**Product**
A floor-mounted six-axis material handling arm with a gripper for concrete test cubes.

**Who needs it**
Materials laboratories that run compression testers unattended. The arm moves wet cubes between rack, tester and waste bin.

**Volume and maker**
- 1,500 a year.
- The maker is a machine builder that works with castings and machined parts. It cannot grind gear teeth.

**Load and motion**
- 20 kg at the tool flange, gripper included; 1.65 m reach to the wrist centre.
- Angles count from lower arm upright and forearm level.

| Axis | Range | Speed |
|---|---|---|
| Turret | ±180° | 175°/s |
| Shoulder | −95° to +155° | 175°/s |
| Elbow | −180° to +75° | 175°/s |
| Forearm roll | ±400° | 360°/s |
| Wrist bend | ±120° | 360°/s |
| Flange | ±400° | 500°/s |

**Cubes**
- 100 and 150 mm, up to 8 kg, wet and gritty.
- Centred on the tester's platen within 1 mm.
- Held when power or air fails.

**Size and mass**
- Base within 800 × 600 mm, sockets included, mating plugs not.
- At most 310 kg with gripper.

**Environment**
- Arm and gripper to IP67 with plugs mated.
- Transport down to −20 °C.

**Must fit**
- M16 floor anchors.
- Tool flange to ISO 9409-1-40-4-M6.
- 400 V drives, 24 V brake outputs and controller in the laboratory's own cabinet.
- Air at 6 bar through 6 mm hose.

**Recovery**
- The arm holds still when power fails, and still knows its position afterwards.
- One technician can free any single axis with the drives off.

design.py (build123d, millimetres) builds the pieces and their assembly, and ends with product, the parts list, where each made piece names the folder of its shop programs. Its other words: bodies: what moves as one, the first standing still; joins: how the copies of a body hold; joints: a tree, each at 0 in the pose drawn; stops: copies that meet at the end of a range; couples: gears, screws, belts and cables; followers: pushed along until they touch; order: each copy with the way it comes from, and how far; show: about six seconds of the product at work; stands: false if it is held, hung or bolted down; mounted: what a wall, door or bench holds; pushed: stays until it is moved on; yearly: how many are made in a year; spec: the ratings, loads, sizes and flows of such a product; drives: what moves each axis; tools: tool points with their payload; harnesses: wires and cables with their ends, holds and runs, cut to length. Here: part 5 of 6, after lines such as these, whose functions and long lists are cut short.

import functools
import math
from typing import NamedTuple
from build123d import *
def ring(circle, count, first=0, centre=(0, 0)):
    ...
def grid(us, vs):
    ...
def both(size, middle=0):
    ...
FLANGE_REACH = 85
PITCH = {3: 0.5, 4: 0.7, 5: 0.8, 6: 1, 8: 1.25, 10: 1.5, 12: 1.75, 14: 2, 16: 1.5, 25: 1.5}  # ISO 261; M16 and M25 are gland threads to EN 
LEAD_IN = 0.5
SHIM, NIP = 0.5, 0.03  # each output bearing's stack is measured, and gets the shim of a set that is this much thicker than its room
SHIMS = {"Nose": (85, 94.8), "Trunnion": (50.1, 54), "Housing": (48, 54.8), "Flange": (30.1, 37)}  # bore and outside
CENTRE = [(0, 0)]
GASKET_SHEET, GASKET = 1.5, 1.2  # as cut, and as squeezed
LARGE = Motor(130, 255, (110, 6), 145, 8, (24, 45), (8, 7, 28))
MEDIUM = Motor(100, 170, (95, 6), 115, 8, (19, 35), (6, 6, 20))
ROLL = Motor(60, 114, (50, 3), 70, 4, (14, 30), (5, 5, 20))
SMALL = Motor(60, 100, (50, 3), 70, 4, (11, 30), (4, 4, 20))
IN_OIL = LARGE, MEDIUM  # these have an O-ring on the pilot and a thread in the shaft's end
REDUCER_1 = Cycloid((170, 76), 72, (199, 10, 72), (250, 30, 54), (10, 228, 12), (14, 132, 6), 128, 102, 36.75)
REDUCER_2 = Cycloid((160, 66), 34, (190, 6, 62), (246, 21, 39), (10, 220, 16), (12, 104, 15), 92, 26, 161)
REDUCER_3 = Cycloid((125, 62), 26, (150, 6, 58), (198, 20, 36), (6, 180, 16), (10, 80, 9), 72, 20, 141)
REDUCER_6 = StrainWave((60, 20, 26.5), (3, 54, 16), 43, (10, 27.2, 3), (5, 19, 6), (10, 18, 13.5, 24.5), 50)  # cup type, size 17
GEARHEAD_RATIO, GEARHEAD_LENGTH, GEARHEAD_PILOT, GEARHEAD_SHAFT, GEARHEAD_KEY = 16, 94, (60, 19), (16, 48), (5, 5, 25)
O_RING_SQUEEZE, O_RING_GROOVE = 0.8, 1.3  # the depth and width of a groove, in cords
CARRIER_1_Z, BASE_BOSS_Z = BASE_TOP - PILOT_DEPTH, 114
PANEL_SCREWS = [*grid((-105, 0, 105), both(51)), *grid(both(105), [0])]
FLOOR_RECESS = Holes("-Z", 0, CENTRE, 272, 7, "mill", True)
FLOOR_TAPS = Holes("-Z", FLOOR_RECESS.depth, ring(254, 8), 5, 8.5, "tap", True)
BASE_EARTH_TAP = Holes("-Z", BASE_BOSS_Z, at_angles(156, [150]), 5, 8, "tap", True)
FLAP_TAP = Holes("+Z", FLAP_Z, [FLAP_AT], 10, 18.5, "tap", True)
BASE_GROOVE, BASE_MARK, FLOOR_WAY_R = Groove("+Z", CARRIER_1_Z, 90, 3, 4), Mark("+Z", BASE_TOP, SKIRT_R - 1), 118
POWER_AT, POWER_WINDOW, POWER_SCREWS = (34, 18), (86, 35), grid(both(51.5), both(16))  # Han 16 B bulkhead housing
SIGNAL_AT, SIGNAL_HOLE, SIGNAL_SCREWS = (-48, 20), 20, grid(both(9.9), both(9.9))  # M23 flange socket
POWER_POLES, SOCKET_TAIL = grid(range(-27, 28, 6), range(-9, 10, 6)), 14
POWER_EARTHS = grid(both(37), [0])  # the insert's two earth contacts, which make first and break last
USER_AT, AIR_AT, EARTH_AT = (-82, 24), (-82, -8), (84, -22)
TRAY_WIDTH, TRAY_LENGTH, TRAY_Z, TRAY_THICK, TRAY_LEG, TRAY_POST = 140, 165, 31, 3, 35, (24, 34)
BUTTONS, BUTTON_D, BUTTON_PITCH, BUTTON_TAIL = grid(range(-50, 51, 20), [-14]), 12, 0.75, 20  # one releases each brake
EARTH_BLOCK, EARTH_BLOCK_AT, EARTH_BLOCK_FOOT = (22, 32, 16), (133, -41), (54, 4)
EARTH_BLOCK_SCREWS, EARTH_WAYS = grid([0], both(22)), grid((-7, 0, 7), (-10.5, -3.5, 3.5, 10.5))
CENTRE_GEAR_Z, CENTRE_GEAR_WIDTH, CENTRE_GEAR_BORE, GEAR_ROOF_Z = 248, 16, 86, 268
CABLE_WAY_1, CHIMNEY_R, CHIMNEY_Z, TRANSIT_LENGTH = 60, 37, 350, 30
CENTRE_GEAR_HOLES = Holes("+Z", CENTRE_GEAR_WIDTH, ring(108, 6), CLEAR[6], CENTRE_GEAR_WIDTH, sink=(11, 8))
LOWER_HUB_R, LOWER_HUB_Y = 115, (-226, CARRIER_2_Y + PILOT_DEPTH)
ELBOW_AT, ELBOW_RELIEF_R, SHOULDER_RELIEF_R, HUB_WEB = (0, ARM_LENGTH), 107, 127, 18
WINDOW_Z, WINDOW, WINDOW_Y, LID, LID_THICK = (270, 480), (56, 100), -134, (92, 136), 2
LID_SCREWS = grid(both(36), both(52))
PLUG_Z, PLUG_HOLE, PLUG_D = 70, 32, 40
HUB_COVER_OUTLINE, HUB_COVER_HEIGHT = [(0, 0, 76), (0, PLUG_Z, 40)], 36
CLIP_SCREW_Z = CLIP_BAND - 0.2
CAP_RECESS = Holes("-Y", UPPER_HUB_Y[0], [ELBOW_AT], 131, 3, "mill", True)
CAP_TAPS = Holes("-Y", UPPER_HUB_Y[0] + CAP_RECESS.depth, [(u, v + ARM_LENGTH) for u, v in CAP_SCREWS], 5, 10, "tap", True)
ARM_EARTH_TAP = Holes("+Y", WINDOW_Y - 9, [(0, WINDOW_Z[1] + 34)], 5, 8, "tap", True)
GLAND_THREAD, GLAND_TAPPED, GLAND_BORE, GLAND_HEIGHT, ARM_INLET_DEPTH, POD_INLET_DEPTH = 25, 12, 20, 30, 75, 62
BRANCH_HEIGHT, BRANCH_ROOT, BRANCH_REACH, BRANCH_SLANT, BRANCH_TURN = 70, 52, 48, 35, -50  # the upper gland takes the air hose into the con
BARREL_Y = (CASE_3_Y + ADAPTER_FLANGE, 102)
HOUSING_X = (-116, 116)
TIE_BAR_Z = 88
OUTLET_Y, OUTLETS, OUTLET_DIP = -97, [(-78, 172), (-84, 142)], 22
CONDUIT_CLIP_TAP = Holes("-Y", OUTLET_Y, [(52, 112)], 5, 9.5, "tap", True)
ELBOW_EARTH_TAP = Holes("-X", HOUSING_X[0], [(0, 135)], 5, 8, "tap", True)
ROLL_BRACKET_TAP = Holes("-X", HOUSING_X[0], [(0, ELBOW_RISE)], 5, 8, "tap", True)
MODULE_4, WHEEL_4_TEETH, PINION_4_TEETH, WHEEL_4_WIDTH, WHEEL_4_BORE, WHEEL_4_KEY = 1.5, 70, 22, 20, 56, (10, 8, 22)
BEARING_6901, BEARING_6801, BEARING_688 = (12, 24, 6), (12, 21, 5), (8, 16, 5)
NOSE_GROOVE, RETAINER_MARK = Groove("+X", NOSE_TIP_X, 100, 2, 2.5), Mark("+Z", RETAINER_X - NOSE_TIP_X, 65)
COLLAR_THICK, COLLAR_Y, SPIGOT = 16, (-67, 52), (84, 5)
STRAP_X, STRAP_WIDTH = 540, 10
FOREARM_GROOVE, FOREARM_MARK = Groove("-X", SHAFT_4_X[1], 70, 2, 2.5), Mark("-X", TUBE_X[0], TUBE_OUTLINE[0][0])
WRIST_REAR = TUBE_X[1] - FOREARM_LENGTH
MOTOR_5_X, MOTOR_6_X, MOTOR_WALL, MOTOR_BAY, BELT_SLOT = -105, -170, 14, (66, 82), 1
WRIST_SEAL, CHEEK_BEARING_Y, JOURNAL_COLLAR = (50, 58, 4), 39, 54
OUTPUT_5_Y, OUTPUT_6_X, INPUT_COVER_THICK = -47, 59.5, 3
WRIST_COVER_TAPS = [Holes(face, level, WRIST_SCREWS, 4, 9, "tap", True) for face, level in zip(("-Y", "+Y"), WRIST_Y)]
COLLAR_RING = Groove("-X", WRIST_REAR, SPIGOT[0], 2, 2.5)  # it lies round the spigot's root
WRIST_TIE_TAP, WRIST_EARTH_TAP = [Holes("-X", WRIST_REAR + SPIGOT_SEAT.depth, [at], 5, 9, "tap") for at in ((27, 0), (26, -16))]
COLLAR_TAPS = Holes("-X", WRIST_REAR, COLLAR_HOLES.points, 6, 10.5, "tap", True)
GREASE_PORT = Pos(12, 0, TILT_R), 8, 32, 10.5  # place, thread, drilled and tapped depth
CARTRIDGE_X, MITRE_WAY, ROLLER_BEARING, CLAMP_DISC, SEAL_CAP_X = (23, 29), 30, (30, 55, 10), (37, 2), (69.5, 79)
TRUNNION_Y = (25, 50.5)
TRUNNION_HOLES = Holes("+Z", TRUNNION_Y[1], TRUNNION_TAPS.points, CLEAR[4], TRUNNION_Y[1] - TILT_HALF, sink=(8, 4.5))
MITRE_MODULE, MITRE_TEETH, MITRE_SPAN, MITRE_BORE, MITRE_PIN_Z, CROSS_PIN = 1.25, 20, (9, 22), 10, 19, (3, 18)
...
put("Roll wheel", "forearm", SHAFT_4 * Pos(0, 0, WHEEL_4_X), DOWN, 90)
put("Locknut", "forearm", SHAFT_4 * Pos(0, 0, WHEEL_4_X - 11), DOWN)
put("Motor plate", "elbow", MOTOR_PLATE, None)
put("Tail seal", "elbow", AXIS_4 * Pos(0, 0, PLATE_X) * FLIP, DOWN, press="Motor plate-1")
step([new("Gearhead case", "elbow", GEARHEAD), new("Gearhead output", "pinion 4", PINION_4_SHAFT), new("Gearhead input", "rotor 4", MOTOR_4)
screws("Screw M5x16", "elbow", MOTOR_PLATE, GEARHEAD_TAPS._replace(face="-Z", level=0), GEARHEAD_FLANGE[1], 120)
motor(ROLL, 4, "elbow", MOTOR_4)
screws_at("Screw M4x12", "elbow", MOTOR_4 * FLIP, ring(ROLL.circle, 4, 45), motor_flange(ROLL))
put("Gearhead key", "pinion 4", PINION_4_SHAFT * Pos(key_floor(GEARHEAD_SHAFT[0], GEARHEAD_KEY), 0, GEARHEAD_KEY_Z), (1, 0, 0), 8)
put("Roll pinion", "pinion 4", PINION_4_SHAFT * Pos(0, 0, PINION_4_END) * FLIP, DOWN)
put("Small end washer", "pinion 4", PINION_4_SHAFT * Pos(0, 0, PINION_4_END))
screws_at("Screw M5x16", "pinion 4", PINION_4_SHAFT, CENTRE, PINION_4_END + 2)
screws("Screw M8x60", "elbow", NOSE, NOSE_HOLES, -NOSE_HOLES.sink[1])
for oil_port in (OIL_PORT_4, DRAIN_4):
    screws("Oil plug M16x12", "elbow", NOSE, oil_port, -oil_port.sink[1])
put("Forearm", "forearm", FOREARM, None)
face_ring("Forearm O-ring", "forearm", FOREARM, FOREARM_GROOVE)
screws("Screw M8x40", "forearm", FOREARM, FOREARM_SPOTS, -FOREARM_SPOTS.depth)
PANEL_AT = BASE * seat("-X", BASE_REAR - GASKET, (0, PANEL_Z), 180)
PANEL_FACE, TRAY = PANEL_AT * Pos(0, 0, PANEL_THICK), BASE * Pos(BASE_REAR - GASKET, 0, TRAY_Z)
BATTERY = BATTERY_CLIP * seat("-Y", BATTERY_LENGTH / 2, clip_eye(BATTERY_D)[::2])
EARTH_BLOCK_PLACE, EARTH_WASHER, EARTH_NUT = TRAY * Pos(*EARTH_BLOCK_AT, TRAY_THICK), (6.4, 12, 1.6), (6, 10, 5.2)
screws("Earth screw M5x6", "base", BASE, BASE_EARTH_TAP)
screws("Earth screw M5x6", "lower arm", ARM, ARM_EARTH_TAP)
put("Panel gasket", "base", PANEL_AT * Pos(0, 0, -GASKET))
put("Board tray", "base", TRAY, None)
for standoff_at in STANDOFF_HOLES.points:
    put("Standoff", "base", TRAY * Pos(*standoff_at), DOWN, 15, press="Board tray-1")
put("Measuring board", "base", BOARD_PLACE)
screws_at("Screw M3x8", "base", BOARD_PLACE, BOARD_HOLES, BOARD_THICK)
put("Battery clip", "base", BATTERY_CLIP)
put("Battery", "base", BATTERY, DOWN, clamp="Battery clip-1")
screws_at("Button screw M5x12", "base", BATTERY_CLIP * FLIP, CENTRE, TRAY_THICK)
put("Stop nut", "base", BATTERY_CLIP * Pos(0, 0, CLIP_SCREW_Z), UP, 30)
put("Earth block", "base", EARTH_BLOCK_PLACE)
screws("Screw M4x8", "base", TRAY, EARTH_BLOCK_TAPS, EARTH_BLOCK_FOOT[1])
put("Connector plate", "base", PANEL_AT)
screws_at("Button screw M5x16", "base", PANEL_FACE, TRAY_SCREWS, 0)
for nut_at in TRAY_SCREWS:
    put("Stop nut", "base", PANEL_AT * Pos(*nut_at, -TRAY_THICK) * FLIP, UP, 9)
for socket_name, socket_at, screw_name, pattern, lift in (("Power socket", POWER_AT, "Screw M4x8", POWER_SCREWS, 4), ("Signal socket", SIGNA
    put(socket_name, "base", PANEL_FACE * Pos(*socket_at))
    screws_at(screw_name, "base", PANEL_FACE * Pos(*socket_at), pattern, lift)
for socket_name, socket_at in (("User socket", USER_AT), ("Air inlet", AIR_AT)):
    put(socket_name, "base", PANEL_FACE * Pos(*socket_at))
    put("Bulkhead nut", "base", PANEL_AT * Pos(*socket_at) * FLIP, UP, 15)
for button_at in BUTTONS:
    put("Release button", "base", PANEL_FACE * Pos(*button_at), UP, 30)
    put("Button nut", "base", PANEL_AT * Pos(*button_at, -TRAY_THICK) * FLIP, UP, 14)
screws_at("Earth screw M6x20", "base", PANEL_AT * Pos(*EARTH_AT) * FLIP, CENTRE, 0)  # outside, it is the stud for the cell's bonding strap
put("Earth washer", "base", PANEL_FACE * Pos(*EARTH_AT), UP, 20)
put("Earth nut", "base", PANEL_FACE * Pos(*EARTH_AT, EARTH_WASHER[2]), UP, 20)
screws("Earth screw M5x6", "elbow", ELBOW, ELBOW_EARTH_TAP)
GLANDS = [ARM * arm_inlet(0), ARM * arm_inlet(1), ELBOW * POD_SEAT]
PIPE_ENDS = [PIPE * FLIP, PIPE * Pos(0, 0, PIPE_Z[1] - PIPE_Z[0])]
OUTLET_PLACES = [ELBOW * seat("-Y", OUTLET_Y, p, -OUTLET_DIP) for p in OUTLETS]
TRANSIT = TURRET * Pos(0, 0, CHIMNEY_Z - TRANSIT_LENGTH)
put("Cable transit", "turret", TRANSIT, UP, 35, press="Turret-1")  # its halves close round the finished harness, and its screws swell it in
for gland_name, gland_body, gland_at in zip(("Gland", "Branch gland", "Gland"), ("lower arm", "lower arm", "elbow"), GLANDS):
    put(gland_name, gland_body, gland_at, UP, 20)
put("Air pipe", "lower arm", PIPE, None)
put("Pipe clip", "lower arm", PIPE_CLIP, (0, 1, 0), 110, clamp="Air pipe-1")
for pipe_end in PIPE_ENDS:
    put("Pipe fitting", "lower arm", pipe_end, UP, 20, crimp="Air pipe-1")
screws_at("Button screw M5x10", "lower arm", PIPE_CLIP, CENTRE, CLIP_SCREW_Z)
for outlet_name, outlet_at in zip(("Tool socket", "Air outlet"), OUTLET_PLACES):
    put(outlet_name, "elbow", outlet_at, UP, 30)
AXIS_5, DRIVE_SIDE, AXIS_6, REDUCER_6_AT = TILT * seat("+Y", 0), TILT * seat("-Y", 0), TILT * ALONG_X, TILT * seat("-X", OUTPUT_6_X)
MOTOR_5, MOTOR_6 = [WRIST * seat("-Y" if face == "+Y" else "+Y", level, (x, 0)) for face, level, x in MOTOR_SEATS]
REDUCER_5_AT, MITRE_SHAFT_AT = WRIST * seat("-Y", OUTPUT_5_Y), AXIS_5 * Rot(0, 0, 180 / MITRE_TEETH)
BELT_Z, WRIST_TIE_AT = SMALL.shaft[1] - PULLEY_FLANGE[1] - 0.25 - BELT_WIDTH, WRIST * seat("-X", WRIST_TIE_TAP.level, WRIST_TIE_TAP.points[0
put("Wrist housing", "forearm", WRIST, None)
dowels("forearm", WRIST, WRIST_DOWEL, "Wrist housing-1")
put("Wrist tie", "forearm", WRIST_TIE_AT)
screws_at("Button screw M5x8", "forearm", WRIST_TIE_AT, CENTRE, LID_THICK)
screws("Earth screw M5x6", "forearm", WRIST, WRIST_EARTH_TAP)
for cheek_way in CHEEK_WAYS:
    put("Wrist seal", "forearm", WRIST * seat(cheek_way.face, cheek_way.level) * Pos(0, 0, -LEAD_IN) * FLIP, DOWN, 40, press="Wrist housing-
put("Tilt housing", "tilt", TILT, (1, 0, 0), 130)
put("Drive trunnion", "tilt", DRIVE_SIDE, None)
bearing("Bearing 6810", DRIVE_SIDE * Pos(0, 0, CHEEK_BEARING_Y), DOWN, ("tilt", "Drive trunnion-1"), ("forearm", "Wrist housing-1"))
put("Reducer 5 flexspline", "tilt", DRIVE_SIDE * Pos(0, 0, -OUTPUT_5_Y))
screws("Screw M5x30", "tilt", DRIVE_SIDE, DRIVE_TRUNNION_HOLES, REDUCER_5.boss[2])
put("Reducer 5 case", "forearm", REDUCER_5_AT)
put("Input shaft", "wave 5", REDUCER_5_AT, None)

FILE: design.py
bearing("Bearing 688", REDUCER_5_AT * Pos(0, 0, -BEARING_688[2]), DOWN, ("wave 5", "Input shaft-1"), ("tilt", "Drive trunnion-1"))
short_key("wave 5", REDUCER_5_AT, *INPUT_SHAFT_KEYS[0])
put("Reducer 5 wave generator", "wave 5", REDUCER_5_AT)
bearing("Bearing 6901", REDUCER_5_AT * Pos(0, 0, INPUT_BEARING_Z), UP, ("wave 5", "Input shaft-1"), ("forearm", "Input cover-1"))
mount(REDUCER_5_AT, UP, 40)
put("Input cover", "forearm", REDUCER_5_AT)
screws("Screw M3x20", "forearm", REDUCER_5_AT, INPUT_COVER_HOLES)
short_key("wave 5", REDUCER_5_AT, *INPUT_SHAFT_KEYS[1])
bench("trunnion")
put("Trunnion", "tilt", AXIS_5, None)
put("Trunnion shim", "tilt", AXIS_5 * Pos(0, 0, TRUNNION_COLLAR_Y), DOWN, 30)
bearing("Bearing 6810", AXIS_5 * Pos(0, 0, CHEEK_BEARING_Y), DOWN, ("tilt", "Trunnion-1"), ("forearm", "Wrist housing-1"))
MITRE_FITS, TWIST_FITS = (("mitre shaft", "Mitre shaft-1"), ("tilt", "Trunnion-1")), (("wave 6", "Twist shaft-1"), ("tilt", "Bearing cartridge-1"))
bench("mitre shaft")
put("Mitre shaft", "mitre shaft", MITRE_SHAFT_AT, None)
bearing("Bearing 6901", AXIS_5 * Pos(0, 0, TRUNNION_Y[0]), UP, *MITRE_FITS, 60)
mount(AXIS_5, DOWN, 60)
bearing("Bearing 6901", AXIS_5 * Pos(0, 0, TRUNNION_Y[1] - BEARING_6901[2]), UP, *MITRE_FITS)
mitre("mitre shaft", MITRE_SHAFT_AT, "Mitre shaft-1")
short_key("mitre shaft", MITRE_SHAFT_AT, *MITRE_SHAFT_KEY)
mount(AXIS_5, UP, 60)
screws("Screw M4x20", "tilt", AXIS_5, TRUNNION_HOLES, -TRUNNION_HOLES.sink[1])
bench("input 6")
put("Bearing cartridge", "tilt", AXIS_6, None)
bench("twist shaft")
put("Twist shaft", "wave 6", AXIS_6, None)
bearing("Bearing 6801", AXIS_6 * Pos(0, 0, TWIST_BEARINGS_X[1] - BEARING_6801[2]), DOWN, *TWIST_FITS)
mount(AXIS_6, UP, 60)
bearing("Bearing 6801", AXIS_6 * Pos(0, 0, TWIST_BEARINGS_X[0]), DOWN, *TWIST_FITS)
put("Mitre collar", "wave 6", AXIS_6 * Pos(0, 0, MITRE_SPAN[1]), DOWN, 25)
mitre("wave 6", AXIS_6, "Twist shaft-1")
put("Reducer 6 wave generator", "wave 6", REDUCER_6_AT, DOWN)
cross_pin("wave 6", AXIS_6, HUB_PIN_HOLE, "Twist shaft-1")
mount(AXIS_6, UP, 60)
put("Reducer 6 case", "tilt", REDUCER_6_AT, DOWN)
screws("Screw M3x16", "tilt", AXIS_6, CARTRIDGE_HOLES, REDUCER_6.spline[2] - REDUCER_6.spline[1])
bench("output 6")
put("Bearing housing", "tilt", AXIS_6, None)
put("Housing shim", "tilt", AXIS_6 * Pos(0, 0, ROLLER_X[0] - SHIM), UP, 20)
bearing("Roller bearing", AXIS_6 * Pos(0, 0, ROLLER_X[0]), UP, ("tool", "Tool flange-1"), ("tilt", "Bearing housing-1"))
put("Seal cap", "tilt", AXIS_6)
put("Wrist seal", "tilt", AXIS_6 * Pos(0, 0, FLANGE_SEAL_X), press="Seal cap-1")
put("Flange shim", "tool", AXIS_6 * Pos(0, 0, ROLLER_X[1]), UP, 20)
bench("tool flange")
put("Tool flange", "tool", TOOL, None)
dowels("tool", TOOL, TOOL_DOWEL, "Tool flange-1")
mount(TOOL, UP, 60)
OUTPUT_6 = TOOL * Pos(0, 0, OUTPUT_6_X - FLANGE_REACH)
put("Clamp disc", "tool", OUTPUT_6, DOWN)
put("Reducer 6 flexspline", "tool", OUTPUT_6 * FLIP)
screws("Screw M5x16", "tool", TOOL, OUTPUT_6_TAPS, CLAMP_DISC[1] + REDUCER_6.boss[2])
mount(AXIS_6, UP, 40)
screws("Screw M4x30", "tilt", AXIS_6, SEAL_CAP_HOLES, -SEAL_CAP_HOLES.sink[1])
screws_at("Set screw M8x8", "tilt", TILT * GREASE_PORT[0], CENTRE, -LEAD_IN)
for axis_number, motor_at, driven, driven_at, driven_teeth in ((5, MOTOR_5, "wave 5", REDUCER_5_AT * Pos(0, 0, PULLEY_5_Z), LARGE_PULLEY_TEETH),
                                                               (6, MOTOR_6, "mitre shaft", MITRE_SHAFT_AT * Pos(0, 0, TRUNNION_Y[1]), PULLEY_TEETH)):
    bench(f"motor {axis_number}")
    motor(SMALL, axis_number, "forearm", motor_at)
    mount(motor_at, DOWN, 150)
    screws_at("Screw M4x20", "forearm", motor_at, ring(SMALL.circle, 4, 45), MOTOR_WALL)
    pulley(f"rotor {axis_number}", motor_at * Pos(0, 0, SMALL.shaft[1]) * FLIP, DOWN)  # the belt runs between this pulley's flange and the other's
    pulley(driven, driven_at, UP, driven_teeth)
for belt_name, motor_at in (("Short belt", MOTOR_5), ("Long belt", MOTOR_6)):
    step([new(belt_name, "forearm", motor_at * Pos(0, 0, BELT_Z))], in_place="opened")  # looped over the flange while slack, then tensioned by the motor's slots
put("Collar O-ring", "forearm", WRIST * seat("-X", WRIST_REAR + (O_RING_SQUEEZE - 0.5) * COLLAR_RING.cord), UP, 150)
mount(WRIST, (1, 0, 0), 140)
for collar_y, collar_z in COLLAR_TAPS.points:  # a straight driver has 12 of room to the tube
    step([new("Screw M6x25", "forearm", WRIST * seat("-X", WRIST_REAR - COLLAR_THICK, (collar_y, collar_z)))],
         path=[[150 * v for v in heading(WRIST, -1, 0, 0)], [120 * v for v in heading(WRIST, 0, collar_y, collar_z)]])

# With the wrist on, its wires are drawn straight from behind and clipped on axis 4; the slack lies in the rear cover
ROLL_BRACKET_AT = ELBOW * seat("-X", HOUSING_X[0], ROLL_BRACKET_TAP.points[0], 90)
ROLL_CLIP = ROLL_BRACKET_AT * seat("-X", ROLL_CLIP_HOLE.level, ROLL_CLIP_HOLE.points[0], 180)
put("Roll bracket", "elbow", ROLL_BRACKET_AT, UP, 20)
screws("Button screw M5x8", "elbow", ELBOW, ROLL_BRACKET_TAP, LID_THICK)
put("Roll clip", "elbow", ROLL_CLIP, UP, 20)
screws_at("Button screw M5x12", "elbow", ROLL_CLIP, CENTRE, CLIP_SCREW_Z)
put("Stop nut", "elbow", ROLL_CLIP * Pos(0, 0, -LID_THICK) * FLIP, UP, 12)

# Covers
HUB_COVER_AT, ELBOW_CAP = ARM * seat("-Y", LOWER_HUB_Y[0]), ARM * seat("-Y", CAP_TAPS.level, ELBOW_AT)
FLOOR_COVER = BASE * seat("-Z", FLOOR_RECESS.depth)
screws_at("Screw M5x12", "base", PANEL_FACE, PANEL_SCREWS, 0)
put("Floor gasket", "base", FLOOR_COVER)
put("Floor cover", "base", FLOOR_COVER * Pos(0, 0, GASKET))
screws("Button screw M5x10", "base", BASE, FLOOR_TAPS, GASKET + LID_THICK)
for lid_z in WINDOW_Z:
    lid_at = ARM * seat("+Y", WINDOW_Y, (0, lid_z))
    put("Lid gasket", "lower arm", lid_at, UP, 10)
    put("Arm lid", "lower arm", lid_at * Pos(0, 0, GASKET), UP, 10)
    screws_at("Button screw M5x10", "lower arm", lid_at, LID_SCREWS, GASKET + LID_THICK)
close("Hub", HUB_COVER, "lower arm", HUB_COVER_AT, gasket=False)
put("Blanking plug", "lower arm", HUB_COVER_AT * Pos(0, PLUG_Z, HUB_COVER_HEIGHT), snap="Hub cover-1")
put("Elbow cap", "lower arm", ELBOW_CAP, UP, 20)
screws("Button screw M5x12", "lower arm", ARM, CAP_TAPS, CAP_RECESS.depth)
put("Blanking plug", "lower arm", ELBOW_CAP * Pos(0, 0, CAP_RECESS.depth), snap="Elbow cap-1")
close("Motor", MOTOR_COVER, "elbow", ELBOW * seat("+Y", BARREL_Y[1]))
close("Rear", REAR_COVER, "elbow", ELBOW * seat("-X", HOUSING_X[0], turn=180))
for cover_taps in WRIST_COVER_TAPS:
    close("Wrist", WRIST_COVER, "forearm", WRIST * seat(cover_taps.face, cover_taps.level))

# The gripper
JAW_SIDES = [("far jaw", TOOL * Pos(JAW_OPEN, 0, 0)), ("near jaw", TOOL * Rot(0, 0, 180) * Pos(JAW_OPEN, 0, 0))]
END_CAPS = [TOOL * Rot(0, 0, turn) * seat("+X", CAP_X[0]) for turn in (0, 180)]
VALVE, SENSOR = END_CAPS[0] * Pos(0, 0, END_CAP_THICK), TOOL * seat("+Y", BODY_HALF[1], SENSOR_AT)
PINION_DEGREES = 360 / (math.pi * RACK_MODULE * JAW_PINION_TEETH)  # to each millimetre of a jaw
AXLE_AT, JAW_PINION_AT = [TOOL * seat("-Y", y, PINION_WELL.points[0]) for y in (PINION_WELL.level, RACK_Y)]
put("Gripper adapter", "tool", TOOL)
screws("Screw M6x25", "tool", TOOL, ADAPTER_TOOL_HOLES, -ADAPTER_TOOL_HOLES.sink[1])
bench("gripper")
put("Gripper body", "tool", TOOL, None)
screws("Set screw M4x6", "tool", TOOL, CROSS_WAY_TAP)
for (jaw_body, jaw_at), rack_turn in zip(JAW_SIDES, (0, 180)):
    piston_at = jaw_at * seat("+X", 0, CYLINDER.points[0])
    bench(f"{jaw_body} piston")
    piston_copy = put("Piston", jaw_body, piston_at, None)
    if jaw_body == "near jaw":
        put("Magnet", jaw_body, piston_at * Pos(0, 0, PISTON_X[1]), UP, 70, glue=piston_copy)
    o_ring("Piston O-ring", jaw_body, piston_at * Pos(0, 0, PISTON_SEAL_X))
    o_ring("Guide ring", jaw_body, piston_at * Pos(0, 0, GUIDE_RING_X))
    mount(piston_at, UP, 60)
    put("Rack", jaw_body, JAW_PINION_AT * Rot(0, 0, rack_turn) * seat("+Y", RACK_Z[0] - JAW_PINION_Z, (JAW_OPEN, 0)), (1, 0, 0), 100)
put("Jaw pinion", "jaw pinion", JAW_PINION_AT * Pos(0, 0, -JAW_PINION_WIDTH / 2) * Rot(0, 0, JAW_OPEN * PINION_DEGREES - 90), UP, 20)
put("Pinion axle", "tool", AXLE_AT, UP, 20)
screws("Screw M4x12", "tool", AXLE_AT, AXLE_HOLES)
screws("Breather", "tool", AXLE_AT, BREATHER_TAP, travel=10)
for (cap_name, gasket_x, side), cap_at, rack_seat in zip((("End cap", BODY_HALF[0], UP), ("Blind cap", -BODY_HALF[0] - GASKET_SHEET, DOWN)), END_CAPS, RACK_WIPER_SEATS):
    put("End gasket", "tool", TOOL * seat("+X", gasket_x), side)
    bench(cap_name.lower())
    cap_copy = put(cap_name, "tool", cap_at, None)
    for seal_name, seal_seat, seal_size in (("Rod seal", ROD_SEAL_SEAT, ROD_SEAL), ("Rod wiper", ROD_WIPER_SEAT, ROD_WIPER), ("Rack wiper", rack_seat, RACK_WIPER)):
        put(seal_name, "tool", cap_at * seat(seal_seat.face, seal_seat.level, seal_seat.points[0]) * Pos(0, 0, seal_size[2] - seal_seat.depth) * FLIP, DOWN, 10, press=cap_copy)
    mount(cap_at, UP, 40)
    screws("Screw M4x16", "tool", cap_at, END_CAP_HOLES, -END_CAP_HOLES.sink[1])
for rail_y in both(-RAIL_Y):
    put("Rail", "tool", TOOL * Pos(0, rail_y, BODY_Z[1]))
screws("Screw M4x14", "tool", TOOL, RAIL_TAPS, RAIL[2] - RAIL_SINK[1])
for jaw_body, jaw_at in JAW_SIDES:
    put("Carriage", jaw_body, jaw_at * Pos(CARRIAGE_X, RAIL_Y, BODY_Z[1]), (1, 0, 0), 120)
    put("Slide", jaw_body, jaw_at * seat("-Y", RAIL_Y), (0, 1, 0), 40)
    screws("Screw M4x12", jaw_body, jaw_at * seat("-Y", RAIL_Y), SLIDE_HOLES, -SLIDE_HOLES.sink[1])
for (jaw_body, jaw_at), yoke_x in zip(JAW_SIDES, (YOKE_X[0] + JAW_OPEN, -YOKE_X[1] - JAW_OPEN)):
    plate_at = jaw_at * seat("+X", YOKE_X[1])
    pad_at = plate_at * Pos(0, PAD_AT, -PAD_BLOCK_THICK)
    put("Yoke", jaw_body, TOOL * seat("+X", yoke_x), (0, 1, 0), 80)
    screws_at("Screw M6x20", jaw_body, plate_at, YOKE_SCREWS, 0)
    bench(jaw_body)
    put("Jaw", jaw_body, plate_at, None)
    put("Pad block", jaw_body, pad_at, DOWN)
    put("Jaw pad", jaw_body, pad_at * FLIP)
    step([new("Pad sleeve", jaw_body, pad_at * seat("-Z", 0, p)) for p in PAD_SCREWS], pad_at, DOWN, 10)
    screws_at("Button screw M4x30", jaw_body, pad_at * FLIP, PAD_SCREWS, PAD_FLOOR)
    mount(plate_at, UP, 40)
    screws("Screw M6x12", jaw_body, plate_at, JAW_HOLES, -JAW_HOLES.sink[1])
put("Valve", "tool", VALVE)
screws("Screw M4x20", "tool", END_CAPS[0], VALVE_TAPS, VALVE_THICK - 5)
put("Jaw sensor", "tool", SENSOR)
screws("Screw M3x8", "tool", TOOL, SENSOR_TAPS, SENSOR_SIZE[2] - 3)
mount(TOOL, UP, 40)
screws("Screw M5x16", "tool", TOOL, BODY_TAPS, ADAPTER_THICK)

# What holds the tool cable
STRAP = FOREARM * seat("+X", STRAP_X, turn=270)
TOOL_CLIP = TOOL * seat("+Y", TOOL_CLIP_TAP.level, TOOL_CLIP_TAP.points[0], 180)
JOINS.append([new("Strap", "forearm", STRAP), "Forearm-1", "tie"])
step(["Strap-1"], in_place="tied")
CONDUIT_CLIP = ELBOW * seat("-Y", OUTLET_Y, CONDUIT_CLIP_TAP.points[0], 90 - OUTLET_DIP)
put("Conduit clip", "elbow", CONDUIT_CLIP)
screws_at("Button screw M5x10", "elbow", CONDUIT_CLIP, CENTRE, CLIP_SCREW_Z)
put("Tool clip", "tool", TOOL_CLIP)
screws_at("Button screw M5x8", "tool", TOOL_CLIP, CENTRE, CLIP_SCREW_Z)


# ---- Wiring. The drives, the brake outputs and the stop circuit stand in the controller's cabinet, and reach the robot at the connector plate.
#   400 V, three phases from one drive each, at the power socket: motors 1 and 2, 7 A (21 A peak); motor 3, 3.6 A (11 A); motors 4 to 6, 1.2 A (3.6 A).
#   24 V from one brake output each, at the power socket: 0.9 A, 0.5 A and 0.3 A. The stop button cuts drives and brake outputs, and the springs set the brakes.
#   24 V 1 A for release, at the power socket, from the cabinet or a service supply: while its button is held, a brake is switched over to it.
#   24 V 0.5 A and RS-422, at the signal socket: the measuring board, which excites and reads all six resolvers, and goes on counting turns on its battery.
#   24 V 0.2 A, two outputs and one input, at the user socket: the gripper's valve and sensor. 6 bar, at the air inlet: its pistons.
#   Protective earth, on the power socket's two leading contacts: one feeds the earth block, where each motor and housing has a way of its own, the other the plate's stud.
# The phases share no plug with 24 V but the power socket, where empty poles stand between them, and every single wire beside them is insulated for 600 V.
# Through axes 1 and 4, which twist it by 800 and 680 degrees a metre, the harness is loose strands of 2 mm or less in a plastic liner.
# Outside the castings it is in conduit, and each conduit ends in a gland, an eye of the transit or a plug.

LINK_NETS = ["+24V", "GND", "TX+", "TX-", "RX+", "RX-"]
TOOL_NETS = {"valve": ["OPEN", "SHUT", "VALVE 0V"], "sensor": ["TOOL 24V", "JAW", "TOOL 0V"]}
CORE_COLOURS = ["white", "brown", "green", "yellow", "grey", "pink"]  # DIN 47100
MOTOR_WIRES = {LARGE: (16, 7, 24, 0.9), MEDIUM: (20, 3.6, 26, 0.5), ROLL: (24, 1.2, 26, 0.3), SMALL: (24, 1.2, 26, 0.3)}  # gauge and amps of phases and brake
MOTORS = [(LARGE, 1, MOTOR_1), (LARGE, 2, MOTOR_2), (MEDIUM, 1, MOTOR_3), (ROLL, 1, MOTOR_4), (SMALL, 1, MOTOR_5), (SMALL, 2, MOTOR_6)]
PHASES, WINDINGS, EARTHED = {"U": "brown", "V": "black", "W": "grey"}, ("EXC", "SIN", "COS"), ("base", "arm", "elbow", "wrist")
BRAKE_POLE, RETURN_POLE, RELEASE_POLE = 33, 39, 40  # the first of each at the power socket; the phases begin at 1


def resolver_nets(axis):
    """Each winding's pair and its screen. Two resolvers share an exciter, and a plug on the board."""
    return [net for winding in WINDINGS for n in [(axis + 1) // 2 if winding == "EXC" else axis] for net in (f"{winding}{n}+", f"{winding}{n}-", "GND")]


def terminal(on, by, frame, at, out, row=None, **more):
    return {"on": on, "by": by, "at": point(frame, *at), "out": heading(frame, *out), **({"row": heading(frame, *row)} if row else {}), **more}


def contacts(on, by, frame, level, points):
    return terminal(on, by, frame, (0, 0, level), DOWN, pins={str(k + 1): point(frame, *p, level) for k, p in enumerate(points)})


def hold(frame, at, along, **how):
    return {"at": point(frame, *at), "along": heading(frame, *along), **how}


def led(frame, *points):
    return [point(frame, *p) for p in points]


def covered(cover, *via):
    return {"via": list(via), "cover": cover}


def wire(net, start, end, gauge, colour, amps=0):
    return [net, start, end, f"AWG{gauge} 600 V PTFE flex {colour}", amps]


def cable(kind, d, start, end, nets, first=1):
    return {"kind": kind, "d": d, "from": start, "to": end, "cores": [[net, str(first + k), str(k + 1), CORE_COLOURS[k], 0.1] for k, net in enumerate(nets)]}


def hose(start, end):
    return {"kind": "black PU hose 6x4", "d": HOSE_D, "from": start, "to": end}


def motor_ends(*axes):
    ends = {}
    for axis in axes:
        m, copy, frame = MOTORS[axis - 1]
        *sockets, out = motor_sockets(m)
        plugs, row, more = {LARGE: (("M23 6", "M17 12"), (1, 0, 0), {}), SMALL: (("lead", "lead"), UP, {"pitch": 1.2})}.get(m, (("Mini-Fit 2x2", "Micro-Fit 2x6"), UP, {"fitted_in_place": True}))
        ends |= {f"{name}{axis}": terminal(f"{MOTOR_NAMES[m]} case-{copy}", plug, frame, at, out, row, **more) for name, plug, at in zip(("motor", "resolver"), plugs, sockets)}
    return ends


def at_motor(axis):
    """The pins for U, V, W and earth, and those for the resolver's nine cores and the brake."""
    pins = (1, 2, 6, 3) if MOTORS[axis - 1][0] is LARGE else (1, 2, 3, 4)  # 3 is the leading earth contact of an M23 insert for 5 poles and earth
    return [f"motor{axis}.{k}" for k in pins], [f"resolver{axis}.{k}" for k in range(1, 12)]


def at_wrist_plugs(axis):
    return [f"wrist power.{4 * (axis - 5) + k}" for k in range(1, 5)], [f"wrist signals.{11 * (axis - 5) + k}" for k in range(1, 12)]


def at_base(axis):
    return ([*(f"power.{3 * (axis - 1) + k}" for k in range(1, 4)), f"earths.{axis}"],
            [*(f"board{(axis + 1) // 2}.{9 * ((axis - 1) % 2) + k}" for k in range(1, 10)), f"button{axis}.2", "return.1"])


def motor_wires(axis, start, end):
    (power, signals), (phase, amps, brake, brake_amps) = [list(zip(*pins)) for pins in zip(start(axis), end(axis))], MOTOR_WIRES[MOTORS[axis - 1][0]]
    return [*(wire(f"{net}{axis}", *pins, phase, colour, amps) for (net, colour), pins in zip(PHASES.items(), power)), wire("PE", *power[3], phase, "green-yellow"),
            wire(f"BRAKE{axis}", *signals[9], brake, "red", brake_amps), wire("BRAKE 0V", *signals[10], brake, "blue", brake_amps)]


def resolver_cables(axis, start, end):
    first, last = [[pin.split(".") for pin in side(axis)[1]] for side in (start, end)]
    cores = [[net, a[1], b[1], colour, 0.05] for net, a, b, colour in zip(resolver_nets(axis), first, last, ("white", "brown", "grey") * 3)]
    return [{"kind": "3x0.08 screened PTFE robot cable, a twisted pair and its drain wire", "d": 2, "from": first[0][0], "to": last[0][0], "cores": cores[k:k + 3]} for k in (0, 3, 6)]


def wrist_plugs(out, mate, **more):
    """The inline pairs at which the wrist parts from the arm, on the tongue inside the forearm."""
    return {name: {"by": plug, "at": point(WRIST_TIE_AT, x, 0, WRIST_PLUGS_Z), "out": heading(WRIST_TIE_AT, *out), "row": heading(WRIST_TIE_AT, 0, 1, 0),
                   "body": "forearm", "mates": f"{mate}.{name}", **more} for name, plug, x in (("wrist signals", "Micro-Fit 2x11", 20), ("wrist power", "Mini-Fit 2x5", 34))}


TWIN_CLAMP, WRIST_PLUGS_Z = CLAMP_BRACKET * CLAMP_SEAT, 68
ARM_ROUTES = [(axis, at_base, at_motor if axis < 5 else at_wrist_plugs) for axis in range(1, 7)]
ARM_HARNESS = {
    "name": "Arm", "after": "Air outlet-1",
    "ends": {
        "power": contacts("Power socket-1", "spring", PANEL_FACE * Pos(*POWER_AT), -SOCKET_TAIL, POWER_POLES),  # crimped contacts that latch in the insert
        **{f"socket earth{k}": terminal("Power socket-1", "ferrule", PANEL_FACE * Pos(*POWER_AT), (*at, -SOCKET_TAIL), DOWN) for k, at in enumerate(POWER_EARTHS, 1)},
        "earths": contacts("Earth block-1", "spring", EARTH_BLOCK_PLACE * FLIP, -EARTH_BLOCK[2], EARTH_WAYS),
        "base earth": terminal("Earth screw M5x6-1", "ring M5", BASE, (*BASE_EARTH_TAP.points[0], BASE_BOSS_Z), (*BASE_EARTH_TAP.points[0], 0), DOWN),
        "arm earth": terminal("Earth screw M5x6-2", "ring M5", ARM, tuple(spot("+Y", ARM_EARTH_TAP.level, ARM_EARTH_TAP.points[0])), DOWN, (0, 1, 0)),
        "plate earth": terminal("Earth screw M6x20-1", "ring M6", PANEL_AT, (*EARTH_AT, 0), (0, 1, 0), DOWN),
        "elbow earth": terminal("Earth screw M5x6-3", "ring M5", ELBOW, (HOUSING_X[0], *ELBOW_EARTH_TAP.points[0]), (0, 1, 0), (-1, 0, 0)),
        **{f"button{k}": contacts(f"Release button-{k}", "solder", PANEL_FACE * Pos(*at), -BUTTON_TAIL, grid((-3, 0, 3), [0])) for k, at in enumerate(BUTTONS, 1)},
        "return": {"by": "splice", **hold(TRAY, (60, -45, 32), (1, 0, 0))},
        "user": contacts("User socket-1", "solder", PANEL_FACE * Pos(*USER_AT), -SOCKET_TAIL, ring(7, 6)),
        "air": terminal("Air inlet-1", "fitting", PANEL_FACE, (*AIR_AT, -SOCKET_TAIL), DOWN),
        **{f"board{k}": {"board": "Measuring board-1", "ref": ref} for k, ref in enumerate(("J2", "J3", "J5"), 1)},  # 18, 20 and 22 ways: each fits its own header only
        **motor_ends(1, 2, 3, 4), **wrist_plugs(UP, "Wrist", fitted_in_place=True, after="Collar O-ring-1"),
        **{f"pipe{k}": terminal(f"Pipe fitting-{k}", "fitting", frame, (0, 0, FITTING_HEIGHT), UP) for k, frame in enumerate(PIPE_ENDS, 1)},
        "tool": contacts("Tool socket-1", "solder", OUTLET_PLACES[0], OUTLET_TAIL[2], ring(7, 6)),
        "outlet": terminal("Air outlet-1", "fitting", OUTLET_PLACES[1], OUTLET_TAIL, DOWN)},
    "holds": {
        "buttons": hold(TRAY, (75, 0, 48), (1, 0, 0)),
        "tray": hold(TRAY, (TRAY_LENGTH - 1.5, 0, TRAY_POST[1] + 10.5), (1, 0, 0), tie="Board tray-1"),
        "post": hold(TIE_POST, (POST_PATH[-1][0] + 10.5, 0, POST_PATH[-1][1] - 12), DOWN, tie="Tie post-1"),
        "spread": hold(TRANSIT, (0, 0, -44), UP),
        **{f"{name} seal": hold(TRANSIT, (x, y, TRANSIT_LENGTH / 2), UP, by="Cable transit-1") for name, (x, y, _) in TRANSIT_EYES.items()},
        **{name: hold(TWIN_CLAMP, eye, (1, 0, 0), by="Twin clamp-1") for name, eye in zip(("hose clamp", "clamp"), CLAMP_EYES)},
        **{f"{name.lower()} clip": hold(at, clip_eye(d), (0, 1, 0), by=f"{name} clip-1") for name, d, at in DECK_CLIPS},
        **{f"gland{k}": hold(frame, (0, 0, GLAND_HEIGHT - 5), UP, by=f"Gland-{k}") for k, frame in enumerate(GLANDS[::2], 1)},
        "join": hold(GLANDS[1], (0, 0, BRANCH_HEIGHT - 5), UP, by="Branch gland-1"),
        "side entry": hold(GLANDS[1] * BRANCH_MOUTH, (0, 0, -5), DOWN, by="Branch gland-1"),
        "branch": hold(ARM, (0, -194, 392), UP),
        "fork": hold(ELBOW, (0, 30, -78), (-1, 0, 0)),
        "bar": hold(ELBOW, (HOUSING_X[0] + 20.5, 0, TIE_BAR_Z), UP, tie="Elbow housing-1"),
        "roll": hold(ROLL_CLIP, clip_eye(ROLL_BUNDLE_D), (0, -1, 0), by="Roll clip-1", after="Roll clip-1"),
        "wrist": hold(WRIST_TIE_AT, (WRIST_TIE[1][0] + 4.5, 0, WRIST_TIE[2][1] - 8), UP, tie="Wrist tie-1", after="Collar O-ring-1")},

    "runs": [
        *[[end, length, "tray"] for end, length in (("power", 165), ("user", 185), ("air", 185), ("board1", 90), ("board2", 80), ("board3", 90), ("buttons", 95), ("return", 120))],
        *[[f"button{k}", length, "buttons"] for k, length in enumerate((90, 75, 70, 70, 75, 90), 1)],
        ["socket earth1", 180, "tray"], ["earths", 70, "tray"], ["socket earth2", 60, "plate earth"],
        covered("sleeve", "tray", 550, *led(BASE, (-150, 25, 58), (-85, 105, 42), (20, 125, 38), (85, 70, 32), (45, 18, 22)), "post"),  # its loop lets the tray draw right out
        ["post", 175, *led(BASE, (-40, 30, 85), (-95, 58, 88)), "base earth"],
        ["post", 224, "spread"], *[["spread", 64, f"{name} seal"] for name in TRANSIT_EYES if name != "hose"],  # nothing binds the strands between post and transit
        ["tray", 790, *led(BASE, (-150, -25, 58), (-85, -100, 42), (10, -120, 30), (85, -55, 36), (45, 14, 62), (8, 15, 120), (12, 8, 220)), "hose seal"],  # the hose twists over its whole loop
        *[covered("conduit 7", f"{end} seal", length, end) for end, length in (("motor1", 130), ("resolver1", 145), ("motor2", 180), ("resolver2", 210))],
        covered("conduit 13", "trunk seal", 220, *led(TURRET, (-8, -26, 388), (-12, -55, 400), (-10, -84, 384), (0, -102, 350), (10, -120, 325)), "trunk clip"),
        covered("conduit 13", "trunk clip", 109, "clamp"),
        ["hose seal", 204, *led(TURRET, (12, -36, 378), (22, -100, 330)), "hose clip", 108, "hose clamp"],
        covered("conduit 13", "clamp", 380, *led(ARM, (-105, -295, -30), (-35, -315, 70)), "gland1"),
        ["hose clamp", 400, *led(ARM, (-70, -285, -45), (10, -292, 50), (36, -268, 160)), "pipe1"],
        covered("sleeve", "gland1", 255, *led(ARM, (0, -222, 250)), "branch"), covered("sleeve", "branch", 270, *led(ARM, (0, -213, 512)), "join"), ["branch", 130, "arm earth"],
        ["pipe2", 134, "side entry", 56, "join"],
        covered("conduit 15", "join", 500, *led(ARM, (85, -262, 712), (135, -195, 695), (152, -120, 625)), "gland2"),
        covered("sleeve", "gland2", 190, *led(ELBOW, (85, 0, -48), (50, 22, -64)), "fork"),
        *[["fork", 110, end] for end in ("motor3", "resolver3")],
        covered("sleeve", "fork", 225, *led(ELBOW, (-60, 22, -50), (-78, 12, 10)), "bar"),
        ["bar", 85, "motor4"], ["bar", 100, "resolver4"],
        ["bar", 135, "tool"], ["bar", 110, "outlet"], ["bar", 65, "elbow earth"],
        covered("sleeve", "bar", 190, *led(ELBOW, (-98, -20, 122), (-122, -42, 126), (-152, -34, 118), (-166, -10, 112)), "roll"),  # with the clip off, this loop lets the wrist's tongue draw right out
        ["roll", 594, *led(NOSE, (105, 0, 0), (330, 0, 0)), "wrist"],  # 590 straight along axis 4 take its 400 degrees
        *[["wrist", 55, end] for end in ("wrist power", "wrist signals")]],
    "wires": [
        wire("PE", "socket earth1.1", f"earths.{len(EARTH_WAYS)}", 14, "green-yellow"), wire("PE", "socket earth2.1", "plate earth.1", 14, "green-yellow"),
        *[wire("PE", f"earths.{k}", "wrist power.9" if part == "wrist" else f"{part} earth.1", 16, "green-yellow") for k, part in enumerate(EARTHED, len(MOTORS) + 1)],
        wire("BRAKE 0V", f"power.{RETURN_POLE}", "return.1", 20, "blue", 3.2),
        *[wire(f"BRAKE OUT{k + 1}", f"power.{BRAKE_POLE + k}", f"button{k + 1}.1", 24, "red", MOTOR_WIRES[m][3]) for k, (m, *_) in enumerate(MOTORS)],
        *[wire("RELEASE", f"button{k}.3" if k else f"power.{RELEASE_POLE}", f"button{k + 1}.3", 24, "orange", 1) for k in range(len(MOTORS))],
        *[wire(net, f"user.{k}", f"tool.{k}", 26, colour, 0.1) for k, (net, colour) in enumerate(zip(TOOL_NETS["valve"] + TOOL_NETS["sensor"], CORE_COLOURS), 1)],
        *[row for route in ARM_ROUTES for row in motor_wires(*route)]],
    "cables": [*[pair for route in ARM_ROUTES for pair in resolver_cables(*route)], hose("air", "pipe1"), hose("pipe2", "outlet")]}
WRIST_HARNESS = {
    "name": "Wrist", "after": "Long belt-1",
    "ends": {**motor_ends(5, 6), **wrist_plugs(DOWN, "Arm", fitted_in_place=True),
             "earth": terminal("Earth screw M5x6-4", "ring M5", WRIST, (WRIST_EARTH_TAP.level, *WRIST_EARTH_TAP.points[0]), (0, -1, 0), (-1, 0, 0))},
    "holds": {"root": hold(WRIST_TIE_AT, (WRIST_TIE[1][0] + 4.5, 0, 20), UP, tie="Wrist tie-1")},
    "runs": [["wrist power", 43, "root"], ["wrist signals", 43, "root"], ["earth", 32, "root"],
             *[["root", 155, *led(WRIST, (-208, y, 31), (-160, y, 35)), end] for end, y in (("motor5", 4), ("resolver5", -8))],
             *[["root", length, *led(WRIST, (-208, y, -30)), end] for end, y, length in (("motor6", -14, 100), ("resolver6", -4, 85))]],
    "wires": [wire("PE", "wrist power.9", "earth.1", 16, "green-yellow"), *[row for axis in (5, 6) for row in motor_wires(axis, at_wrist_plugs, at_motor)]],
    "cables": [pair for axis in (5, 6) for pair in resolver_cables(axis, at_wrist_plugs, at_motor)]}
LINK_LEAD = {
    "name": "Link", "after": "Earth nut-1",
    "ends": {"socket": contacts("Signal socket-1", "solder", PANEL_FACE * Pos(*SIGNAL_AT), -SOCKET_TAIL, ring(10, 6)), "board": {"board": "Measuring board-1", "ref": "J1"}},
    "runs": [{"via": ["socket", 100, "board"], "cover": "twisted"}],
    "wires": [[net, f"socket.{k}", f"board.{k}", f"AWG24 {colour}", 0.5 if k < 3 else 0.05] for k, (net, colour) in enumerate(zip(LINK_NETS, CORE_COLOURS), 1)]}
BATTERY_LEAD = {
    "name": "Battery", "after": "Earth nut-1",
    "ends": {"cell": terminal("Battery-1", "lead", BATTERY, (0, 0, 0), DOWN, (1, 0, 0)), "board": {"board": "Measuring board-1", "ref": "J4"}},
    "runs": [["cell", 90, "board"]],
    "wires": [["BAT", "cell.1", "board.1", "AWG26 red", 0.01], ["GND", "cell.2", "board.2", "AWG26 black", 0.01]]}
# The outside hose has slack for the full 400 degrees of forearm and flange, and so hangs lower than one that is cut for a single job
TOOL_HARNESS = {
    "name": "Tool",
    "ends": {
        "socket": terminal("Tool socket-1", "M12 8", OUTLET_PLACES[0], OUTLET_MOUTH, (1, 0, 0), UP),
        "outlet": terminal("Air outlet-1", "fitting", OUTLET_PLACES[1], OUTLET_MOUTH, (1, 0, 0)),
        "port": terminal("Valve-1", "fitting", VALVE, VALVE_PORTS[0], (1, 0, 0)),
        "valve": terminal("Valve-1", "lead", VALVE, VALVE_PORTS[1], (1, 0, 0), UP, pitch=1.2),
        "sensor": terminal("Jaw sensor-1", "lead", SENSOR, (-SENSOR_SIZE[0] / 2, 0, SENSOR_SIZE[2] / 2), (-1, 0, 0), (0, 1, 0), pitch=1.2)},
    "holds": {
        "elbow": hold(CONDUIT_CLIP, clip_eye(CONDUIT_D), (0, -1, 0), by="Conduit clip-1"),
        "strap": hold(STRAP, (STRAP_EYE, 0, 0), UP, by="Strap-1"),
        "clip": hold(TOOL_CLIP, clip_eye(DRESS_D), (0, -1, 0), by="Tool clip-1")},
    "runs": [
        ["socket", 85, "elbow"], ["outlet", 130, "elbow"],
        covered("conduit 12", "elbow", 795, *led(ELBOW, (125, -112, 100), (198, -104, 58), (270, -55, 38), (285, 40, 45), (285, 85, 120), (320, 70, 195), (395, 50, 200), (455, 62, 140)), "strap"),
        covered("sleeve", "strap", 700, *led(WRIST, (-180, -28, -72), (-150, -120, -70), (-90, -150, -70)), *led(TOOL, (85, -70, -55), (65, 10, -45), (30, 44, -15)), "clip"),
        ["clip", 105, "port"], ["clip", 80, "valve"],
        ["clip", 150, *led(TOOL, (0, 44, 71), (-54, 44, 73), (-68, 44, 63)), "sensor"]],
    "cables": [hose("outlet", "port"), *[cable("3x0.14 robot cable", 3, "socket", end, nets, 3 * k + 1) for k, (end, nets) in enumerate(TOOL_NETS.items())]]}
HARNESSES = [LINK_LEAD, BATTERY_LEAD, ARM_HARNESS, WRIST_HARNESS, TOOL_HARNESS]


# ---- What each piece is

WHITE, IRON, CAST_ALLOY, BAR_ALLOY = "#e9e8e3 paint", "ductile iron", "aluminium A356", "aluminium 6061-T6"
GEAR_STEEL, SHEET_STEEL, PLATE_STEEL, WHITE_PLASTIC = "case-hardening steel 16MnCr5", "steel DC01", "structural steel S355", "#e9e8e3 plastic"
MADE = [
    (IRON, WHITE, ["Base", "Turret", "Lower arm"]),
    (CAST_ALLOY, WHITE, ["Elbow housing", "Nose", "Forearm", "Wrist housing", "Wrist cover", "Reducer adapter"]),
    (BAR_ALLOY, WHITE, ["Motor plate", "Seal retainer", "Tilt housing"]),
    (BAR_ALLOY, "aluminium", ["Pulley", "Large pulley", "Gripper adapter", "Input cover", "Bearing cartridge"]),
    (BAR_ALLOY, "#1c1c1e anodised aluminium", ["Gripper body", "End cap", "Blind cap"]),
    (BAR_ALLOY, "#454547 anodised aluminium", ["Jaw", "Pad block"]),
    ("aluminium 7075-T6", "#1c1c1e anodised aluminium", ["Slide", "Piston"]),
    ("aluminium 6063-T6", WHITE, ["Air pipe"]),
    ("PC-ABS V0", WHITE_PLASTIC, ["Hub cover", "Motor cover", "Rear cover"]),
    (SHEET_STEEL, WHITE, ["Floor cover", "Arm lid", "Elbow cap"]),
    (SHEET_STEEL, "zinc steel", ["Board tray", "Wrist tie", "Tie post", "Roll bracket"]),
    (PLATE_STEEL, WHITE, ["Clamp bracket"]),
    (PLATE_STEEL, "zinc steel", ["Connector plate", "Turret stop"]),
    ("alloy steel 42CrMo4", "zinc steel", ["Stop flap"]),
    (PLATE_STEEL, "#1c1c1e paint", ["Yoke"]),
    ("rubber NBR", "grey rubber", ["Motor gasket", "Rear gasket", "Wrist gasket", "Panel gasket", "Floor gasket", "Lid gasket"]),
    ("rubber NBR", "black rubber", ["End gasket", "Buffer", "Jaw pad"]),
    (GEAR_STEEL, "steel", ["Centre gear", "Turret pinion", "Jaw pinion"]),
    ("alloy steel 42CrMo4", "steel", ["Roll wheel", "Roll pinion", "Roll shaft", "Mitre shaft", "Input shaft", "Twist shaft"]),
    ("alloy steel 42CrMo4", "nickel", ["Rack", "Pinion axle", "Trunnion", "Drive trunnion"]),
    ("steel C45", "steel", ["Cable tube", "Bearing spacer", "Inner spacer", "Clamp disc"]),
    ("stainless steel 303", "stainless steel", ["Tool flange", "Bearing housing", "Seal cap"]),
    ("acetal (POM)", "white plastic", ["Tube liner", "Shaft liner"]),
    ("FR4", "green plastic", ["Measuring board"])]


def thread(d, start, end, at=(0, 0), male=False, pitch=None):
    return {"male": male, "d": d, "pitch": pitch or PITCH[d], "from": [*at[:2], start], "to": [*at[:2], end]}


def bought(what, finish, material=None, grams=None, threads=None, **more):
    return {key: value for key, value in dict(bought=what, finish=finish, material=material, grams=grams, threads=threads, **more).items() if value}


def motor_pieces(m, what, grams, finish):
    name, tip = MOTOR_NAMES[m], m.shaft[1]
    return {f"{name} case": bought(what, finish, "aluminium", round(0.22 * grams), [thread(m.screw, 0, -motor_flange(m), p) for p in ring(m.circle, 4, 45)] * (m is SMALL)),
            f"{name} stator": bought(what, "copper", "steel", round(0.4 * grams)),
            f"{name} rotor": bought(what, "steel", "steel", round(0.24 * grams), [thread(6, tip, tip - 18)] * (m in IN_OIL)),
            f"{name} brake": bought(what, "blackened steel", "steel", round(0.11 * grams)),
            f"{name} resolver": bought(what, "brass", "steel", round(0.03 * grams))}


def cycloid_pieces(c, axis, what, grams, input_threads=None):
    d, circle, count = c.carrier_screws
    carrier, crank, sun = (0.39, 0.009, 0.085) if c is REDUCER_1 else (0.43, 0.019, 0.018)
    parts = {"case": (0.34, WHITE, None), "carrier": (carrier, "steel", [thread(d, 0, c.flange[1] - 2.5, p) for p in ring(circle, count)]), "bearing": (0.015, "chrome", None),
             "disc": (0.06, "steel", None), "crank": (crank, "blackened steel", None), "input": (sun, "blackened steel", input_threads)}
    return {f"Reducer {axis} {part}": bought(what, finish, "steel", round(share * grams), threads) for part, (share, finish, threads) in parts.items()}


def wave_pieces(axis, what, grams):
    return {f"Reducer {axis} {part}": bought(what, "steel", "steel", round(share * grams)) for part, share in (("case", 0.45), ("flexspline", 0.2), ("wave generator", 0.35))}


GEARHEAD_NAME = "sealed precision planetary gearbox size 70, 16:1, 44 N m, 3 arcmin, taper-roller output bearings for 3200 N radial"
GUIDE_NAME = "corrosion-proof linear guide size 15, 116 long, with one long low carriage for 296 N m, sealed, with scrapers"
SCREW_STANDARDS = {"Screw": "ISO4762", "Painted screw": "ISO4762", "Button screw": "ISO7380", "Earth screw": "ISO7380", "Set screw": "ISO4026"}
SCREW_FINISHES = {"Painted screw M10x40": WHITE, "Painted screw M6x40": WHITE, "Button screw M6x20": "zinc steel", "Screw M6x12": "zinc steel", "Button screw M4x30": "zinc steel"}
PIECES = {
    **{name: {"folder": name.lower().replace(" ", "_"), "material": material, "finish": finish} for material, finish, names in MADE for name in names},
    **{name: bought(f"{SCREW_STANDARDS[kind]} {size}", SCREW_FINISHES.get(name)) for name in PLACES for kind, _, size in [name.rpartition(" ")] if kind in SCREW_STANDARDS},
    **motor_pieces(LARGE, "AC servo motor 130 flange, 400 V 3 kW 9.5 N m 7 A, to 5000 rpm, with 24 V brake, resolver and oil-sealed shaft", 11000, "#d2d1cb paint"),
    **motor_pieces(MEDIUM, "AC servo motor 100 flange, 400 V 1.5 kW 4.8 N m 3.6 A, to 5000 rpm, with 24 V brake, resolver and oil-sealed shaft", 6700, "black paint"),
    **motor_pieces(ROLL, "AC servo motor 60 flange, 400 V 0.4 kW 1.27 N m 1.2 A, to 6500 rpm, with 24 V brake and resolver", 1500, "black paint"),
    **motor_pieces(SMALL, "AC servo motor 60 flange, tapped, 400 V 0.2 kW 0.64 N m (2.2 peak), to 6500 rpm, with 24 V brake, resolver and leads", 1150, "black paint"),
    **cycloid_pieces(REDUCER_1, 1, "hollow cycloidal reducer size 100C, 36.75:1, 980 N m", 19500,
                     [thread(6, CENTRE_GEAR_Z - CARRIER_1_Z, CENTRE_GEAR_Z - CARRIER_1_Z - 12, p) for p in CENTRE_GEAR_HOLES.points]),
    **cycloid_pieces(REDUCER_2, 2, "cycloidal reducer with 246 flange, 161:1, 1225 N m", 13900),
    **cycloid_pieces(REDUCER_3, 3, "cycloidal reducer with 198 flange, 141:1, 600 N m", 8900),
    **wave_pieces(5, "strain wave component set, flat cup type, size 25, 80:1, 44 N m (96 peak), greased, to 5600 rpm", 240),
    **wave_pieces(6, "strain wave component set, high-torque cup type, size 17, 50:1, 21 N m (44 peak)", 150),
    "Gearhead case": bought(GEARHEAD_NAME, "blackened steel", "steel", 1050, [thread(ROLL.screw, -GEARHEAD_LENGTH, GEARHEAD_TAPPED - GEARHEAD_LENGTH, p) for p in ring(ROLL.circle, 4)]),
    "Gearhead output": bought(GEARHEAD_NAME, "steel", "steel", 720, [thread(5, GEARHEAD_SHAFT[1], GEARHEAD_SHAFT[1] - 14)]),
    "Gearhead input": bought(GEARHEAD_NAME, "steel", "steel", 130),

    **{f"{name} {ring_name}": bought(what, "steel", "steel", round(share * grams)) for ring_name, share in (("inner", 0.3), ("outer", 0.7)) for name, what, grams in (
        ("Bearing 6816", "ball bearing 6816, 80x100x10", 150), ("Bearing 7012", "angular-contact ball bearing 7012, 60x95x18, matched for light preload", 410),
        ("Bearing 6810", "sealed ball bearing 6810-2RS, 50x65x7", 52), ("Bearing 6901", "sealed ball bearing 6901-2RS, 12x24x6", 11),  # they keep the wrist's grease off its belts
        ("Roller bearing", "crossed-roller bearing RB3010, 30x55x10", 120))},
    **{f"Bearing {size} {ring_name}": {"bought": f"BEARING {size}"} for ring_name in ("inner", "outer") for size in (6801, 688)},
    **{name: bought(f"rotary shaft seal DIN 3760 {size}", "brown rubber", "rubber FKM") for name, size in (
        ("Tube seal", "65x80x8"), ("Front seal", "80x100x10"), ("Tail seal", "45x60x7"), ("Wrist seal", "50x58x4"))},
    **{f"{name} O-ring": {"bought": f"ORING {size}"} for name, size in (("Reducer 1", "194x3"), ("Reducer 2", "185x3"), ("Reducer 3", "145x3"), ("Large motor", "107x2"),
                                                                         ("Elbow motor", "92x2"), ("Adapter", "158x2"), ("Step", "154x2"), ("Tube", "61x2.5"), ("Piston", "40x2.5"))},
    **{f"{name} O-ring": {"bought": f"ORING {g.bore}x{g.cord}"} for name, g in (("Base", BASE_GROOVE), ("Nose", NOSE_GROOVE), ("Forearm", FOREARM_GROOVE), ("Collar", COLLAR_RING))},
    **{f"{name} key": bought("parallel key DIN 6885 A %dx%dx%d" % key, "steel", "steel") for name, key in (
        *((name, m.key) for m, name in MOTOR_NAMES.items()), ("Wheel", WHEEL_4_KEY), ("Gearhead", GEARHEAD_KEY), ("Short", SHORT_KEY))},
    "Large end washer": bought("shaft end washer 6.6x32x3", "steel", "steel"),
    "Small end washer": bought("shaft end washer 5.5x20x2", "steel", "steel"),
    "Mitre collar": bought("hardened spacer ring 10x14x1", "steel", "steel"),
    **{f"{name} shim": bought(f"precision shim ring {bore:.0f}x{d:.0f}x{SHIM}, picked from a set of 0.3 to 0.9 in steps of 0.02", "steel", "steel") for name, (bore, d) in SHIMS.items()},
    "Cross pin": bought("coiled spring pin ISO 8750 3x18", "steel", "steel"),
    "Flap pivot": bought("shoulder screw ISO 7379 12x10, M10", "blackened steel", "steel", threads=[thread(FLAP_TAP.d, 0, -SHOULDER_THREAD, male=True)]),
    "Stop pin": bought("hardened dowel pin ISO 8734 16x50", "steel", "steel"),
    "Damper": bought("polyurethane buffer sleeve 15.5x28x24, 90 Shore A", "#dddbd2 rubber", "TPU", 12),
    "Stop sleeve": bought("polyurethane buffer sleeve 23.5x30x12, 90 Shore A", "#dddbd2 rubber", "TPU", 4),
    "Cable transit": bought("split expanding cable transit for a 60 bore, IP68, with six inserts", "black rubber", "rubber EPDM", 160),
